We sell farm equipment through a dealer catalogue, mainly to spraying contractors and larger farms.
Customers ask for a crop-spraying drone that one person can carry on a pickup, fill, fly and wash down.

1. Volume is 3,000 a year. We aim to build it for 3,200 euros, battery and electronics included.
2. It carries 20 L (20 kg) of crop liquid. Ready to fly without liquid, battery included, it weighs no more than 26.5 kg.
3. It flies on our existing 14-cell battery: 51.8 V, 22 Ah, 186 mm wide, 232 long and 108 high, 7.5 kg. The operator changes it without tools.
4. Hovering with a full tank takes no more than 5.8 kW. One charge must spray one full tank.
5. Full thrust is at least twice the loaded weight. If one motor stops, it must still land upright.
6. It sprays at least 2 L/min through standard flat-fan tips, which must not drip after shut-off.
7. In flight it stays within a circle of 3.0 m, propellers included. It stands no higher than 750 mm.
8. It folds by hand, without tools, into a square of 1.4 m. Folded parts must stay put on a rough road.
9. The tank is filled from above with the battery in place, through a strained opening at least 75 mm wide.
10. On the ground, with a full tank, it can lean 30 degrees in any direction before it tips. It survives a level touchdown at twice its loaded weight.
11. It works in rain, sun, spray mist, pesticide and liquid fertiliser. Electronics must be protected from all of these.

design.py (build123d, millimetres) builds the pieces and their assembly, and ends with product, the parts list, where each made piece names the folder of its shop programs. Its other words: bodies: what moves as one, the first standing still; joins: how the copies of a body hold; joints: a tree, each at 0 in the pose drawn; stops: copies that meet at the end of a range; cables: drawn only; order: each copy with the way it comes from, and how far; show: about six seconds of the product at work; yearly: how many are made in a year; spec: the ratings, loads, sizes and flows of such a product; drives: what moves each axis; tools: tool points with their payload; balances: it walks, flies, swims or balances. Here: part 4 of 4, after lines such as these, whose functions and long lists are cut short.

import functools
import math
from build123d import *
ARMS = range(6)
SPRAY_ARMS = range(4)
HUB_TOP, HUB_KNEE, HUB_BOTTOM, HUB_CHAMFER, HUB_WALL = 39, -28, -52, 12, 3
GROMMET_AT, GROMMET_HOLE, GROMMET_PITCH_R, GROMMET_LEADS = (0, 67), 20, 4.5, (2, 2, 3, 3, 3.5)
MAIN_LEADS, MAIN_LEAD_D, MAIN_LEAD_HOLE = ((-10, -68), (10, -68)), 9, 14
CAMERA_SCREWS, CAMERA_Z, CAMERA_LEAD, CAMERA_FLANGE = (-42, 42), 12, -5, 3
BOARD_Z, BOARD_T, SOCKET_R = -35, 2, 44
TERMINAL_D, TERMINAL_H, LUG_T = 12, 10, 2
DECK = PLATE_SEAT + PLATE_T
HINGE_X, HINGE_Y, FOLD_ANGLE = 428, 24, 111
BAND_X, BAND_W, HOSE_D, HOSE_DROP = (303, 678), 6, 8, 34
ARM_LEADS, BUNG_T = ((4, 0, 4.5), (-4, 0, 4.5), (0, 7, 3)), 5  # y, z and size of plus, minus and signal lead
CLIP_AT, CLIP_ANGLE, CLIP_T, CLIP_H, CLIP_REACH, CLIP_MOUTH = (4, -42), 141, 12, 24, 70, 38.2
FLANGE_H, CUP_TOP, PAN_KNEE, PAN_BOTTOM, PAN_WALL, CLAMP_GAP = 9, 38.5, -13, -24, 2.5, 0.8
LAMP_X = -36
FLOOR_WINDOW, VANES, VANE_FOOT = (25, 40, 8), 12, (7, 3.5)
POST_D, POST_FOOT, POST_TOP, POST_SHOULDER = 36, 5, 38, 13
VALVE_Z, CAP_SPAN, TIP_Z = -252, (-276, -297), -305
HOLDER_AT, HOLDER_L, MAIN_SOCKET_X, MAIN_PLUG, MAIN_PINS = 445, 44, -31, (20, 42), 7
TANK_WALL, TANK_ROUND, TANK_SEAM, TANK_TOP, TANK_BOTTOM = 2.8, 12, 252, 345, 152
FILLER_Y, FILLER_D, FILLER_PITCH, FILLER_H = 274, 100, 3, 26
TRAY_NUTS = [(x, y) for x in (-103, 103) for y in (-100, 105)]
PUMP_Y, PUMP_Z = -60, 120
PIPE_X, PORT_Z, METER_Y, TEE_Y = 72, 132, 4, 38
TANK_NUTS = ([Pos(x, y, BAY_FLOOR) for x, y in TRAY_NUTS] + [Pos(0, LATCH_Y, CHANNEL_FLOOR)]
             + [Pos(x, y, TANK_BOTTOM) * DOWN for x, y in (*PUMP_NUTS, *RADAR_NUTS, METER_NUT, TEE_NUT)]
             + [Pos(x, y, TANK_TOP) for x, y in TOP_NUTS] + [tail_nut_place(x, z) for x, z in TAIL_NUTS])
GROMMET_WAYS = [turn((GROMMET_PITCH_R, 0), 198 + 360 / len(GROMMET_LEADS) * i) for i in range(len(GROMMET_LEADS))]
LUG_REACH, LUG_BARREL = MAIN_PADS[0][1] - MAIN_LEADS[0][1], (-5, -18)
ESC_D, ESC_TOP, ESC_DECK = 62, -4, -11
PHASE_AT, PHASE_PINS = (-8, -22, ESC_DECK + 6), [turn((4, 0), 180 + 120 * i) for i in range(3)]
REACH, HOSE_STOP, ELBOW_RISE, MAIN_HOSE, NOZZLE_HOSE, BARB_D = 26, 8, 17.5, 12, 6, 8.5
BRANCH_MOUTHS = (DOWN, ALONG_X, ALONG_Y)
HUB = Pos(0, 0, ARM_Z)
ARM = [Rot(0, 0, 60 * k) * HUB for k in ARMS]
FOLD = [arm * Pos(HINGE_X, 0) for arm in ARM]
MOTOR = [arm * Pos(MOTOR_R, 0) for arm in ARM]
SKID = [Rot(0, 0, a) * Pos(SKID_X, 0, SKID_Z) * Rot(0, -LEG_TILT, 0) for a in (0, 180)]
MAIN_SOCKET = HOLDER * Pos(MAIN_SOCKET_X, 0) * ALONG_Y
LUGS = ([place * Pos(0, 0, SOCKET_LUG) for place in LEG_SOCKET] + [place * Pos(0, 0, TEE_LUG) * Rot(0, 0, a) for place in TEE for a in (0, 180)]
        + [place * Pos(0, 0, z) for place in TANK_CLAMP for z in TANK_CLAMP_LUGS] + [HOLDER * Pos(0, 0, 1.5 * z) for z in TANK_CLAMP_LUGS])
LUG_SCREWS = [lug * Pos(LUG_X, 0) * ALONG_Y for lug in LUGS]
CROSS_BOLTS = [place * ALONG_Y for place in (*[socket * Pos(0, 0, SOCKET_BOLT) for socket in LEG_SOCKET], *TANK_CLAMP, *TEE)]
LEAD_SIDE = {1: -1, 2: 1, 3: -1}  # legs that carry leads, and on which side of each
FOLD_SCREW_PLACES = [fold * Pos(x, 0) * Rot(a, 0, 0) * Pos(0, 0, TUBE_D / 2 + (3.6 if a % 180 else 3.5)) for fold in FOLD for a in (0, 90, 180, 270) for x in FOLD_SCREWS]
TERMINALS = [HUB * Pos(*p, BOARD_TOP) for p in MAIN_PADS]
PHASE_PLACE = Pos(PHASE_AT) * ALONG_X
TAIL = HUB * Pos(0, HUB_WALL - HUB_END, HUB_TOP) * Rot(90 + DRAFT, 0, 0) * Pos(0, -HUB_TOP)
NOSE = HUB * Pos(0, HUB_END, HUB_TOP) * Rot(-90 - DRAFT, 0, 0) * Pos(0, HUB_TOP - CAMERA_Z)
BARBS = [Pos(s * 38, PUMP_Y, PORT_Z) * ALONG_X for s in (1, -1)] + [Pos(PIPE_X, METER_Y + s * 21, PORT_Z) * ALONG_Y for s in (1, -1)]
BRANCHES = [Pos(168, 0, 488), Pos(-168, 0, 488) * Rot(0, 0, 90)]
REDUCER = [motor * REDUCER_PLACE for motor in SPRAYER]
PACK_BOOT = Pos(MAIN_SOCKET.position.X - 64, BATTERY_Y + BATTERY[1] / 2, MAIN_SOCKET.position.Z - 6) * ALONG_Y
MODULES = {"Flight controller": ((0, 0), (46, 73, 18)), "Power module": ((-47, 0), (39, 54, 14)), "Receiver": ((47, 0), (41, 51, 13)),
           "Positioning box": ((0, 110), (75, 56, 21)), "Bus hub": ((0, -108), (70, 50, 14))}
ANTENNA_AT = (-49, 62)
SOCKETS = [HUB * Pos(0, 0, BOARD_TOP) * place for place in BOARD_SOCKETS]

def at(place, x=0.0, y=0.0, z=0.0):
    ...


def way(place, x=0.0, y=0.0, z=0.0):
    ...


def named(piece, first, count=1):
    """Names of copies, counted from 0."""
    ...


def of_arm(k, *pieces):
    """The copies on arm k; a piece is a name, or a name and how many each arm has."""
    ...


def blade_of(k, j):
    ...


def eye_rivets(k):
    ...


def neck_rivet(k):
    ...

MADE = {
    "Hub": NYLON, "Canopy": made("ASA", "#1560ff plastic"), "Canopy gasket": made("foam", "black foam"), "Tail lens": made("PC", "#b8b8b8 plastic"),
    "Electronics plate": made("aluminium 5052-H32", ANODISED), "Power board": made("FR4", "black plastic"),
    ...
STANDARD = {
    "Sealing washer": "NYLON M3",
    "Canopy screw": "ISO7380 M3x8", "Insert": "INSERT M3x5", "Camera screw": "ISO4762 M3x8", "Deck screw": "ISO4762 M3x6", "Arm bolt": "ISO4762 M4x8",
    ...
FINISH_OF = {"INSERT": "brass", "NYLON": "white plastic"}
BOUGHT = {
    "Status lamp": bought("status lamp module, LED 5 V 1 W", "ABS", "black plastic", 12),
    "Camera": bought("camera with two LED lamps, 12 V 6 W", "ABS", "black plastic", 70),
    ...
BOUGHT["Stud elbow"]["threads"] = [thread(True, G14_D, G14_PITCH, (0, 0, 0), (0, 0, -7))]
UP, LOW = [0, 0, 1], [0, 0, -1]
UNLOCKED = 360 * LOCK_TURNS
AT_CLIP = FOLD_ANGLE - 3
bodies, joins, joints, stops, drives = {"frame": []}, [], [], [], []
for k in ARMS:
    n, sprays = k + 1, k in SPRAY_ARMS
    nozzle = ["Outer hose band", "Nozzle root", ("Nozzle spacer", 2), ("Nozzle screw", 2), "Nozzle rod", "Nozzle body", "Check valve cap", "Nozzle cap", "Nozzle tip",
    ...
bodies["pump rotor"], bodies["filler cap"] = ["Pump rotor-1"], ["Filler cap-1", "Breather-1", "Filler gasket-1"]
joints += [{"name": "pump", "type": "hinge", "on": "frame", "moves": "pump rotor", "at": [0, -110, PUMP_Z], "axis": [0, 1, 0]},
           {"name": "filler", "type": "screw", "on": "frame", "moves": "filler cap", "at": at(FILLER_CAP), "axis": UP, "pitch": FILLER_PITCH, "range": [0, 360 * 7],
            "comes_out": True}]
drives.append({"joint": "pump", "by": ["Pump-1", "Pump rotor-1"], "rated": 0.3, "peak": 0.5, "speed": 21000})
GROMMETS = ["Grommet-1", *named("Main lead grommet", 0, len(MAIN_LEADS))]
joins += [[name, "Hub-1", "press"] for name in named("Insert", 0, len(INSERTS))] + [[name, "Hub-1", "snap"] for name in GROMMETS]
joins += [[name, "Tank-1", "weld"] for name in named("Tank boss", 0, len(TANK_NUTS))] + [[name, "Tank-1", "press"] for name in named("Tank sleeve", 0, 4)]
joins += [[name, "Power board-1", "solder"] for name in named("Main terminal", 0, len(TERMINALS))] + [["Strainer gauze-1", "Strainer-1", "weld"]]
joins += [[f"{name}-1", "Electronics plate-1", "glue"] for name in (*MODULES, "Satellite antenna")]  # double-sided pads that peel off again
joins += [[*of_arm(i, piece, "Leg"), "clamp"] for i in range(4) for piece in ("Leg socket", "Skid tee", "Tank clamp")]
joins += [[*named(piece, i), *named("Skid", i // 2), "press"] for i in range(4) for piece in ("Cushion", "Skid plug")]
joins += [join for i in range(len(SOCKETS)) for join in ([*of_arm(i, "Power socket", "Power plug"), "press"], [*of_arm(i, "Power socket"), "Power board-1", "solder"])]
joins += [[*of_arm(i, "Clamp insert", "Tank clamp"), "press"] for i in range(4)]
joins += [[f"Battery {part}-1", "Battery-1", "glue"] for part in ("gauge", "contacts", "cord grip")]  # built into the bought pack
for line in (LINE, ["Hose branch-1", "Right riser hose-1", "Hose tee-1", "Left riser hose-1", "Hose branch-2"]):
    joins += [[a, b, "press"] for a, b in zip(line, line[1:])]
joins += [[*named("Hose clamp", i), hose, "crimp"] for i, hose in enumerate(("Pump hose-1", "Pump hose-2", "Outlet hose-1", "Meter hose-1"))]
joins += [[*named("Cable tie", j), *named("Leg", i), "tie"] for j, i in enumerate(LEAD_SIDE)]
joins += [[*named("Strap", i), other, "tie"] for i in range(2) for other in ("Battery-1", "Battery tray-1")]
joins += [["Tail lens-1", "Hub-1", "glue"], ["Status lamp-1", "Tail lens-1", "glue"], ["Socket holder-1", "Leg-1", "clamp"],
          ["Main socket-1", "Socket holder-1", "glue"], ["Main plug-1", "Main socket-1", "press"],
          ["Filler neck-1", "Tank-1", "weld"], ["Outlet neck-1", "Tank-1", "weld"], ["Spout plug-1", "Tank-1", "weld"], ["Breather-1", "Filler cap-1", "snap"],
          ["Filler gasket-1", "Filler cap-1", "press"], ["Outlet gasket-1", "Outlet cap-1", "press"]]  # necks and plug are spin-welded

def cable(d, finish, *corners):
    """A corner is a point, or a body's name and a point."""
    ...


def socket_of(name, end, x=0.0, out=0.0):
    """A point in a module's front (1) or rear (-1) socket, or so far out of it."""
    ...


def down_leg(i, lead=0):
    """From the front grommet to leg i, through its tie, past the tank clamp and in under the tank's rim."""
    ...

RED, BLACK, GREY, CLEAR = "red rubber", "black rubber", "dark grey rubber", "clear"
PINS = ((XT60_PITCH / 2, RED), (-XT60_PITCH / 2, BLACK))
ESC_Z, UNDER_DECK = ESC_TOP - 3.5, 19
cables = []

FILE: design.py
for k in ARMS:
    arm, fold, motor = ARM[k], FOLD[k], MOTOR[k]
    outer = lambda place, *point: (f"arm {k + 1}", at(place, *point))

    def through_arm(y, z, end_y):
        """Through the bung, in waves that pay out the 45 mm which folding takes, and down into the controller."""
        inner_wave = [at(arm, x, y, z / 2 + 10 * (-1) ** i) for i, x in enumerate(range(200, 341, 35))]
        outer_wave = [outer(arm, x, y, z / 2 + 10 * (-1) ** i) for i, x in enumerate(range(535, 781, 35))]
        return [at(arm, 170, y, z), *inner_wave, at(fold, -45, y, z), outer(fold, 70, y, z), *outer_wave, outer(motor, -110, y, z / 2),
                outer(motor, -60, end_y, ESC_Z), outer(motor, -20, end_y, ESC_Z)]

    for (pin, finish), (y, z, d) in zip(PINS, ARM_LEADS):
        cables.append(cable(d, finish, at(SOCKETS[k], 0, pin, 24), at(arm, SOCKET_R, pin, 6.5), at(arm, 76, y, z), *through_arm(y, z, 1.5 * y)))
    end = 1 if k < 3 else -1
    x = (13, 9, -9, -13, -9, 9)[k]
    start = [socket_of("Flight controller", end, x), socket_of("Flight controller", end, x, 18), at(HUB, x, end * 54, UNDER_DECK)]
    y, z, d = ARM_LEADS[2]
    cables.append(cable(d, GREY, *start, *[at(arm, 52, y, UNDER_DECK - 2)] * (k % 3 == 0), at(arm, 68, y, z), *through_arm(y, z, 0)))
    # the phase leads go half round the controller, so that the plug is reached with the pan 50 mm off the housing
    for i, (down, aside) in enumerate(PHASE_PINS):
        _, y, z = at(PHASE_PLACE, down, aside)
        x, level = 4 * (i - 1), ESC_DECK + 2.5 + 4 * (2, 0, 1)[i]
        cables.append(cable(3.8, BLACK, outer(motor * PHASE_PLACE, down, aside, 15), outer(motor, 25 - aside, y, z), outer(motor, 25 - aside, 10, level),
                            outer(motor, x, FLOOR_WINDOW[0] + 5 + x / 2, level), outer(motor, x, FLOOR_WINDOW[0] + 5 + x / 2, POST_SHOULDER - 3)))
    cables.append(cable(1.5, BLACK, outer(motor, -ESC_D / 2, 0, ESC_TOP - 11), outer(motor, LAMP_X, 0, ESC_TOP - 11), outer(motor, LAMP_X, 0, PAN_BOTTOM)))

for side, finish in ((1, RED), (-1, BLACK)):
    lead, cup = MAIN_LEADS[side > 0], -22 + side * 5
    cables.append(cable(MAIN_LEAD_D, finish, at(TERMINALS[side > 0], 0, -LUG_REACH, TERMINAL_H + LUG_BARREL[1]), at(HUB, *lead, -88 + side * 5),
                        at(MAIN_SOCKET, 0, -66 - side * 4, cup), at(MAIN_SOCKET, 0, -MAIN_PLUG[1] / 2, cup)))
    # the pack's leads are 230 mm long, so that the plug is pulled straight out and laid on the pack
    bight = PACK_BOOT.position.Y + 38 - MAIN_SOCKET.position.Y
    cables.append(cable(MAIN_LEAD_D, finish, at(MAIN_SOCKET, 0, -side * MAIN_PINS, 40), at(MAIN_SOCKET, 0, -side * MAIN_PINS, bight),
                        at(PACK_BOOT, 0, -side * MAIN_PINS, 38), at(PACK_BOOT, 0, -side * MAIN_PINS)))

# under the canopy
cables += [cable(3, BLACK, socket_of(a, end, x), socket_of(b, -end, x)) for a, b, end,
           x in (("Flight controller", "Positioning box", 1, 4.5), ("Flight controller", "Bus hub", -1, 0))]
cables += [cable(3, BLACK, socket_of(a, -1, xa), socket_of(a, -1, xa, 21), socket_of("Flight controller", -1, xb, 11), socket_of("Flight controller", -1, xb))
           for a, xa, xb in (("Power module", 10, -13), ("Receiver", -10, 13))]
cables += [cable(2, finish, at(SOCKETS[7], 0, pin, 24), at(SOCKETS[7], 0, pin, 45), at(HUB, pin - 10, -64, UNDER_DECK), at(HUB, pin - 10, -64 + pin / 2, DECK + 12),
                 socket_of("Power module", -1, -6 - pin, 36 - pin), socket_of("Power module", -1, -6 - pin)) for pin, finish in PINS]
cables += [
    cable(3, BLACK, socket_of("Power module", -1, 4), socket_of("Power module", -1, 4, 28), socket_of("Bus hub", 1, -18, 12), socket_of("Bus hub", 1, -18)),
    cable(3, BLACK, at(HUB, ANTENNA_AT[0] + 20, ANTENNA_AT[1], DECK + 9), socket_of("Positioning box", -1, -19, 21), socket_of("Positioning box", -1, -19)),
    cable(3, BLACK, at(TAIL, 0, 30, -6), at(TAIL, 0, HUB_TOP, -6), at(HUB, 43, -148, DECK + 8), at(HUB, 43, -76, DECK + 8), socket_of("Flight controller", -1, 4.5, 32),
          socket_of("Flight controller", -1, 4.5)),
    cable(3, BLACK, at(NOSE, -1.7, CAMERA_LEAD), at(NOSE, -1.7, CAMERA_LEAD, -17), at(HUB, -1.7, 165, 38), at(HUB, 45, 150, 38), socket_of("Receiver", 1, -2)),
    # 12 V from the bus hub, round the receiver, to the positioning box and to the camera
    cable(3, BLACK, socket_of("Bus hub", 1, 21.5), socket_of("Bus hub", 1, 21.5, 14), at(HUB, 72, -48, DECK + 3), at(HUB, 72, 44, DECK + 3),
          socket_of("Positioning box", -1, 20, 16), socket_of("Positioning box", -1, 20)),
    cable(3, BLACK, socket_of("Bus hub", 1, 18), socket_of("Bus hub", 1, 18, 18), at(HUB, 76, -44, DECK + 12), at(HUB, 76, 104, DECK + 8), at(HUB, 48, 154, 38),
          at(HUB, 1.7, 169, 38), at(NOSE, 1.7, CAMERA_LEAD, -13), at(NOSE, 1.7, CAMERA_LEAD)),
]

# under the tank
GROMMET = HUB * Pos(*GROMMET_AT, HUB_BOTTOM)
through_floor = lambda i, above: [at(GROMMET, *GROMMET_WAYS[i], above), at(GROMMET, *GROMMET_WAYS[i], -28)]
to_pump = lambda lead, beside: [*down_leg(3, lead), (-110, -90 - beside, PUMP_Z + 12), (-60, -90 - beside, PUMP_Z), (-24, -90 - beside, PUMP_Z)]
cables += [
    *[cable(2, finish, at(SOCKETS[6], 0, pin, 24), at(SOCKETS[6], 0, pin, 40), *through_floor(i, 59), *to_pump(pin > 0, 18 - pin / 3))
      for i, (pin, finish) in enumerate(PINS)],
    cable(3, BLACK, socket_of("Flight controller", 1, -4.5), socket_of("Flight controller", 1, -4.5, 26), *through_floor(2, 40), *to_pump(2, 22)),
    cable(3, BLACK, socket_of("Flight controller", 1), socket_of("Flight controller", 1, 0, 26), *through_floor(3, 40), *down_leg(1), (130, 22, 172),
          (108, METER_Y, 142), (PIPE_X + 14, METER_Y, 142)),
    cable(3.5, BLACK, socket_of("Bus hub", 1, 14), socket_of("Bus hub", 1, 14, 22), at(HUB, 14, -56, 23), *through_floor(4, 23 - HUB_BOTTOM), *down_leg(2),
          (-130, 10, 172), (-95, -12, 144), (-29.5, -12, 144)),
]

# hoses from the branches along the arms
for k, (branch, mouth) in zip(SPRAY_ARMS, ((0, 1), (0, 2), (1, 1), (1, 2))):
    arm, leaves = ARM[k], BRANCHES[branch] * BRANCH_MOUTHS[mouth]
    outer = lambda place, *point: (f"arm {k + 1}", at(place, *point))
    cables.append(cable(HOSE_D, CLEAR, at(leaves, z=HOSE_STOP), at(leaves, z=50), *[at(arm, 225, 0, -HOSE_DROP - 12)] * (k in (1, 2)),
                        at(arm, BAND_X[0] - 28, 0, -HOSE_DROP), at(arm, BAND_X[0] + 28, 0, -HOSE_DROP),
                        at(arm, HINGE_X - 30, 0, -HOSE_DROP - 10), outer(arm, HINGE_X + 90, 0, -HOSE_DROP - 10), outer(arm, BAND_X[1] - 40, 0, -HOSE_DROP),
                        outer(REDUCER[k], 0, 0, -40), outer(REDUCER[k], 0, 0, 16)))


def put(names, toward=UP, travel=30):
    return {"put": names, "from": toward, "travel": travel}


def all_of(piece, each=1, arms=ARMS):
    return named(piece, 0, each * len(arms))


def drive_unit(k):
    """It is built, plugged and shut on the bench. Each bearing is pressed on by its inner ring, while its outer ring is free or slides."""
    rings = lambda j: named("Bearing outer ring", 2 * k + j) + named("Bearing inner ring", 2 * k + j)
    return [{"group": f"rotor {k + 1}", "steps": [{"put": of_arm(k, "Bell")}, put(of_arm(k, "Rotor shaft"), UP, 55), put(of_arm(k, "Magnet ring"), LOW, 15),
                                                  put(rings(1), LOW, 45)]},
            {"group": f"pan {k + 1}", "steps": [{"put": of_arm(k, "Controller pan")}, put(of_arm(k, "Speed controller")), put(of_arm(k, "Phase socket")),
                                                put(of_arm(k, "Phase plug"), way(ARM[k], 1), 10), put(of_arm(k, "Position lamp"), LOW)]},
            {"group": f"motor {k + 1}", "steps": [{"put": of_arm(k, "Motor housing")}, put(of_arm(k, "Stator core", "Stator winding"), UP, 35),
                                                  put(of_arm(k, "Bearing spring"), UP, 15), put([f"@rotor {k + 1}"], UP, 50), put(of_arm(k, "Bearing spacer"), LOW, 35),
                                                  put(rings(0), LOW, 20), put(of_arm(k, "Shim"), LOW, 10), put(of_arm(k, "Circlip"), LOW, 10),
                                                  put([f"@pan {k + 1}"], LOW, 40), put(of_arm(k, ("Pan screw", 4)), LOW, 35)]}]


def arm_steps(k):
    out, sprays = way(ARM[k], 1), k in SPRAY_ARMS
    steps = [put(of_arm(k, "Inner tube"), out, 110), put(of_arm(k, ("Arm bolt", 2)), UP, 25),
             {"group": f"collar {k + 1}", "steps": [{"put": of_arm(k, "Root collar")}, put(of_arm(k, "Root seal"), way(ARM[k], -1), 25)]},
             put([f"@collar {k + 1}"], out, 230), *[put(of_arm(k, "Inner hose band"), out, 115)] * sprays, put(of_arm(k, "Fold root"), out, 60)]
    steps += [put(named("Fold screw", 8 * k + 2 * side, 2), way(FOLD_SCREW_PLACES[8 * k + 2 * side], z=1), 12) for side in range(4)]
    steps += [put(of_arm(k, "Wave washer"), UP, 15), put(of_arm(k, "Arm clip"), way(ARM[k], 0, -1), 30), put(of_arm(k, "Clip bolt"), UP, 60),
              put(of_arm(k, "Clip nut"), LOW, 12),
              {"group": f"boom {k + 1}", "steps": [{"put": of_arm(k, "Fold eye")}, put(of_arm(k, "Hinge bush")), put(of_arm(k, "Carbon tube"), out, 70),
                                                   put(eye_rivets(k), way(ARM[k], 0, 1), 15)]},
              put([f"@boom {k + 1}"], out, 70), put(of_arm(k, "Hinge washer")), put(of_arm(k, "Hinge bolt"), UP, 65),
              put(of_arm(k, "Hinge nut"), LOW, 15),  # the locknut is set until the arm swings without play
              put(of_arm(k, "Lock sleeve"), out, 440), *[put(of_arm(k, "Outer hose band"), out, 205)] * sprays]
    # the unit's leads are drawn through the arm by their plug as it slides on; the bung then closes round them
    return steps + [*drive_unit(k), put([f"@motor {k + 1}"], out, 70), put(neck_rivet(k), UP, 15), put(of_arm(k, ("Clamp screw", 4))),
                    put(of_arm(k, "Tube bung"), way(ARM[k], -1), 15)]


def lug_steps(first, count):
    return [step for i in range(first, first + count) for step in (put(named("Lug screw", i), way(LUG_SCREWS[i], z=1), 22),
                                                                   put(named("Lug nut", i), way(LUG_SCREWS[i], z=-1), 10))]


def cross_steps():
    return [step for i, place in enumerate(CROSS_BOLTS) for step in (put(named("Cross bolt", i), way(place, z=-1), 38), put(named("Cross nut", i), way(place, z=1), 10))]


def gear_steps(side):
    """A skid with its two legs is built aside and pushed into the sockets."""
    legs, up, down = (2 * side, 2 * side + 1), way(SKID[side], z=1), way(SKID[side], z=-1)
    steps = [{"put": named("Skid", side)}]
    for j, i in enumerate(legs):
        end = way(SKID[side], 0, 2 * j - 1)
        steps += [put(named("Skid tee", i), end, 290), put(named("Cushion", i), end, 220), put(named("Skid plug", i), end, 15),
                  {"group": f"clamp {i + 1}", "steps": [{"put": named("Tank clamp", i)}, put(named("Clamp insert", i), UP, 8)]},
                  {"group": f"leg {i + 1}", "steps": [{"put": named("Leg", i)}, *[put(["Socket holder-1"], down, 460)] * (i == 0), put([f"@clamp {i + 1}"], down, 290)]},
                  put([f"@leg {i + 1}"], up, 45)]
    steps += [put(["Main socket-1"], [0, 1, 0], 50)] * (side == 0)
    return [{"group": f"gear {side + 1}", "steps": steps}, put([f"@gear {side + 1}"], down, 45)]


def fitting(name, i, collars):
    return named(name, i) + named(name + " collar", i * collars, collars)


plumbing = [{"put": ["Pump-1", "Pump rotor-1"]}, *[step for i,
                                                   s in enumerate((1, -1)) for step in (put(named("Pump hose", i), [s, 0, 0], 20),
                                                                                        put(fitting("Union elbow", i, 2), [s, 0, 0], 25))],
            put(["Meter hose-1", "Tee hose-1"], [0, 1, 0], 20), put(["Flow meter-1"], [0, 1, 0], 15),
            put(fitting("Hose tee", 0, 1) + named("Hose tee outlet collar", 0, 2), [0, 1, 0], 20)]
tank_steps = [{"put": ["Tank-1"]}, *[put(of_arm(i, "Tank boss", "Tank nut"), way(place, z=1), 12) for i, place in enumerate(TANK_NUTS)],
              put(["Filler neck-1"]), put(["Outlet neck-1"], LOW), put(["Spout plug-1"], [0, 1, 0]), put(named("Tank sleeve", 0, 4), LOW, 10),
              {"group": "strainer", "steps": [{"put": ["Strainer-1"]}, put(["Strainer gauze-1"], UP, 50)]}, put(["@strainer"], UP, 50),
              {"group": "cap", "steps": [{"put": ["Filler cap-1"]}, put(["Breather-1"]), put(["Filler gasket-1"], LOW)]}, put(["@cap"]),
              {"group": "outlet", "steps": [{"put": ["Outlet cap-1"]}, put(["Outlet gasket-1"])]}, put(["@outlet"], LOW), put(fitting("Stud elbow", 0, 1), LOW),
              {"group": "plumbing", "steps": plumbing}, put(["@plumbing"], LOW), put(["Radar-1"], LOW), put(named("Tank screw", 0, 8), LOW, 15),
              # each ear clamp goes on its hose before the hose goes on its barb, and is only pinched shut here
              {"put": ["Outlet hose-1"], "in_place": "threaded"}, {"put": named("Hose clamp", 0, len(BARBS)), "in_place": "threaded"},
              put(["Tray spacer-1", *named("Tray post", 0, len(TRAY_NUTS))]), put(["Battery tray-1"]), put(named("Tank screw", 8, 4)), put(["Thumb screw-1"])]

order = [
    {"put": ["Hub-1"]}, put(named("Insert", 0, 14)), put(named("Insert", 14, 2), [0, 1, 0]), put(GROMMETS, LOW), put(["Camera-1"], way(NOSE, z=1)),
    put(named("Camera screw", 0, 2), way(NOSE, z=1), 10),
    put(["Tail lens-1"], way(TAIL, 0, 1), 45), put(["Status lamp-1"], way(TAIL, 0, 1), 45), put(named("Leg socket", 0, 4), LOW), put(named("Leg bolt", 0, 16), UP, 100),
    put(named("Leg nut", 0, 16), LOW, 10),
    {"group": "board", "steps": [{"put": ["Power board-1"]}, put(named("Power socket", 0, len(SOCKETS))), put(named("Main terminal", 0, 2))]},
    put(["@board"], UP, 80), put(named("Deck screw", 0, 4)), put(named("Main lug", 0, 2)), put(named("Terminal screw", 0, 2)),
    *gear_steps(0), *gear_steps(1), *cross_steps(), *lug_steps(0, len(LUGS)),
    *[step for k in ARMS for step in arm_steps(k)],
    put(all_of("Tunnel plug", 2), LOW, 35), put(named("Power plug", 0, len(SOCKETS))),
    {"group": "tank", "steps": tank_steps}, put(["@tank"], LOW, 110), put(named("Tank washer", 0, 4), LOW), put(named("Tank bolt", 0, 4), LOW),
    put(all_of("Nozzle root", 1, SPRAY_ARMS), LOW), put(all_of("Nozzle spacer", 2, SPRAY_ARMS), LOW, 15), put(all_of("Nozzle screw", 2, SPRAY_ARMS), LOW, 15),
    put(all_of("Nozzle rod", 1, SPRAY_ARMS), LOW, 40),
    *[put(of_arm(k, "Nozzle body", "Check valve cap", "Nozzle cap", "Nozzle tip", "Tip strainer"), LOW) for k in SPRAY_ARMS],
    {"put": all_of("Nozzle hose", 1, SPRAY_ARMS) + ["Right riser hose-1", "Left riser hose-1"], "in_place": "threaded"},
    *[put(of_arm(k, "Reducer", "Reducer inlet collar", "Reducer outlet collar"), way(REDUCER[k], z=-1), 17) for k in SPRAY_ARMS],
    *[put(fitting("Hose branch", i, 3), UP, 19) for i in range(2)],
    {"put": named("Cable tie", 0, len(LEAD_SIDE)), "in_place": "tied"}, put(["Electronics plate-1"]), put(named("Deck screw", 4, 4)),
    put([f"{name}-1" for name in (*MODULES, "Satellite antenna")]),
    put(["Canopy gasket-1"]), put(["Canopy-1"], UP, 60), put(all_of("Sealing washer")), put(all_of("Canopy screw")),
    put(all_of("Propeller hub")), put(all_of("Propeller screw", 4)), put(all_of("Blade bush", 2)), put(all_of("Blade washer", 4)[0::2]),
    put([blade_of(k, j) for k in ARMS for j in (0, 1)]), put(all_of("Blade washer", 4)[1::2]), put(all_of("Blade shim", 2)), put(all_of("Blade spring", 2)),
    put(all_of("Top bar")), put(all_of("Blade bolt", 2), UP, 35),
    {"put": ["Battery-1", "Battery gauge-1", "Battery contacts-1", "Battery cord grip-1"], "path": [[0, 0, 22], [0, -320, 0]]},
    {"put": named("Strap", 0, 2), "in_place": "threaded"}, put(["Main plug-1"], [0, 1, 0], 20),
]


def each_arm(name, value):
    return {name.format(k + 1): value for k in ARMS}


product = {
    "name": "Crop-spraying hexacopter",
    "yearly": 3000,
    "pieces": {**{name: {"folder": name.lower().replace(" ", "_"), **entry} for name, entry in MADE.items()},
               **{name: {"bought": size, "finish": FINISH_OF.get(size.split()[0], "stainless steel")} for name, size in STANDARD.items()}, **BOUGHT,
               "Hinge bolt": {"bought": STANDARD["Hinge bolt"], "material": "steel, class 12.9", "finish": "zinc flake steel"}},
    "bodies": bodies, "joins": joins, "joints": joints, "stops": stops, "drives": drives, "cables": cables, "order": order,
    "balances": True,
    "tools": [{"on": "Tank-1", "at": [0, 0, TANK_SEAM], "payload_kg": 20}],
    "show": [{"move": {**{f"rotor {k + 1}": -1440 if k % 2 else 1440 for k in ARMS}, "pump": 1440}, "seconds": 3, "steady": True},
             {"move": {**each_arm("blade {}a", 90), **each_arm("blade {}b", -90), **each_arm("lock {}", UNLOCKED), **each_arm("clip {}", CLIP_ANGLE)}, "seconds": 1.5},
             {"move": each_arm("fold {}", AT_CLIP), "seconds": 2}],
    "spec": {"grams": 26500, "size": [None, None, 660], "volts": 51.8, "watts": 5800,
             "flows": [{"of": "water", "bar": 0.05, "in": [0, FILLER_Y, TANK_TOP + 10], "out": [20, PUMP_Y, PORT_Z], "bore": 5},
                       {"of": "water", "bar": 5, "in": [-20, PUMP_Y, PORT_Z], "out": at(BRANCHES[0], 20), "bore": 5},
                       {"of": "water", "bar": 5, "in": at(REDUCER[0], z=10), "out": at(MOTOR[0], z=TIP_Z + 2), "bore": 1}],
             "loads": [{"on": "Tank-1", "newtons": 200, "way": LOW, "at": [0, 0, TANK_BOTTOM]},
                       *[{"on": f"Motor housing-{k + 1}", "newtons": 216, "way": UP, "at": at(MOTOR[k], z=POST_TOP)} for k in (0, 1)]]},
}
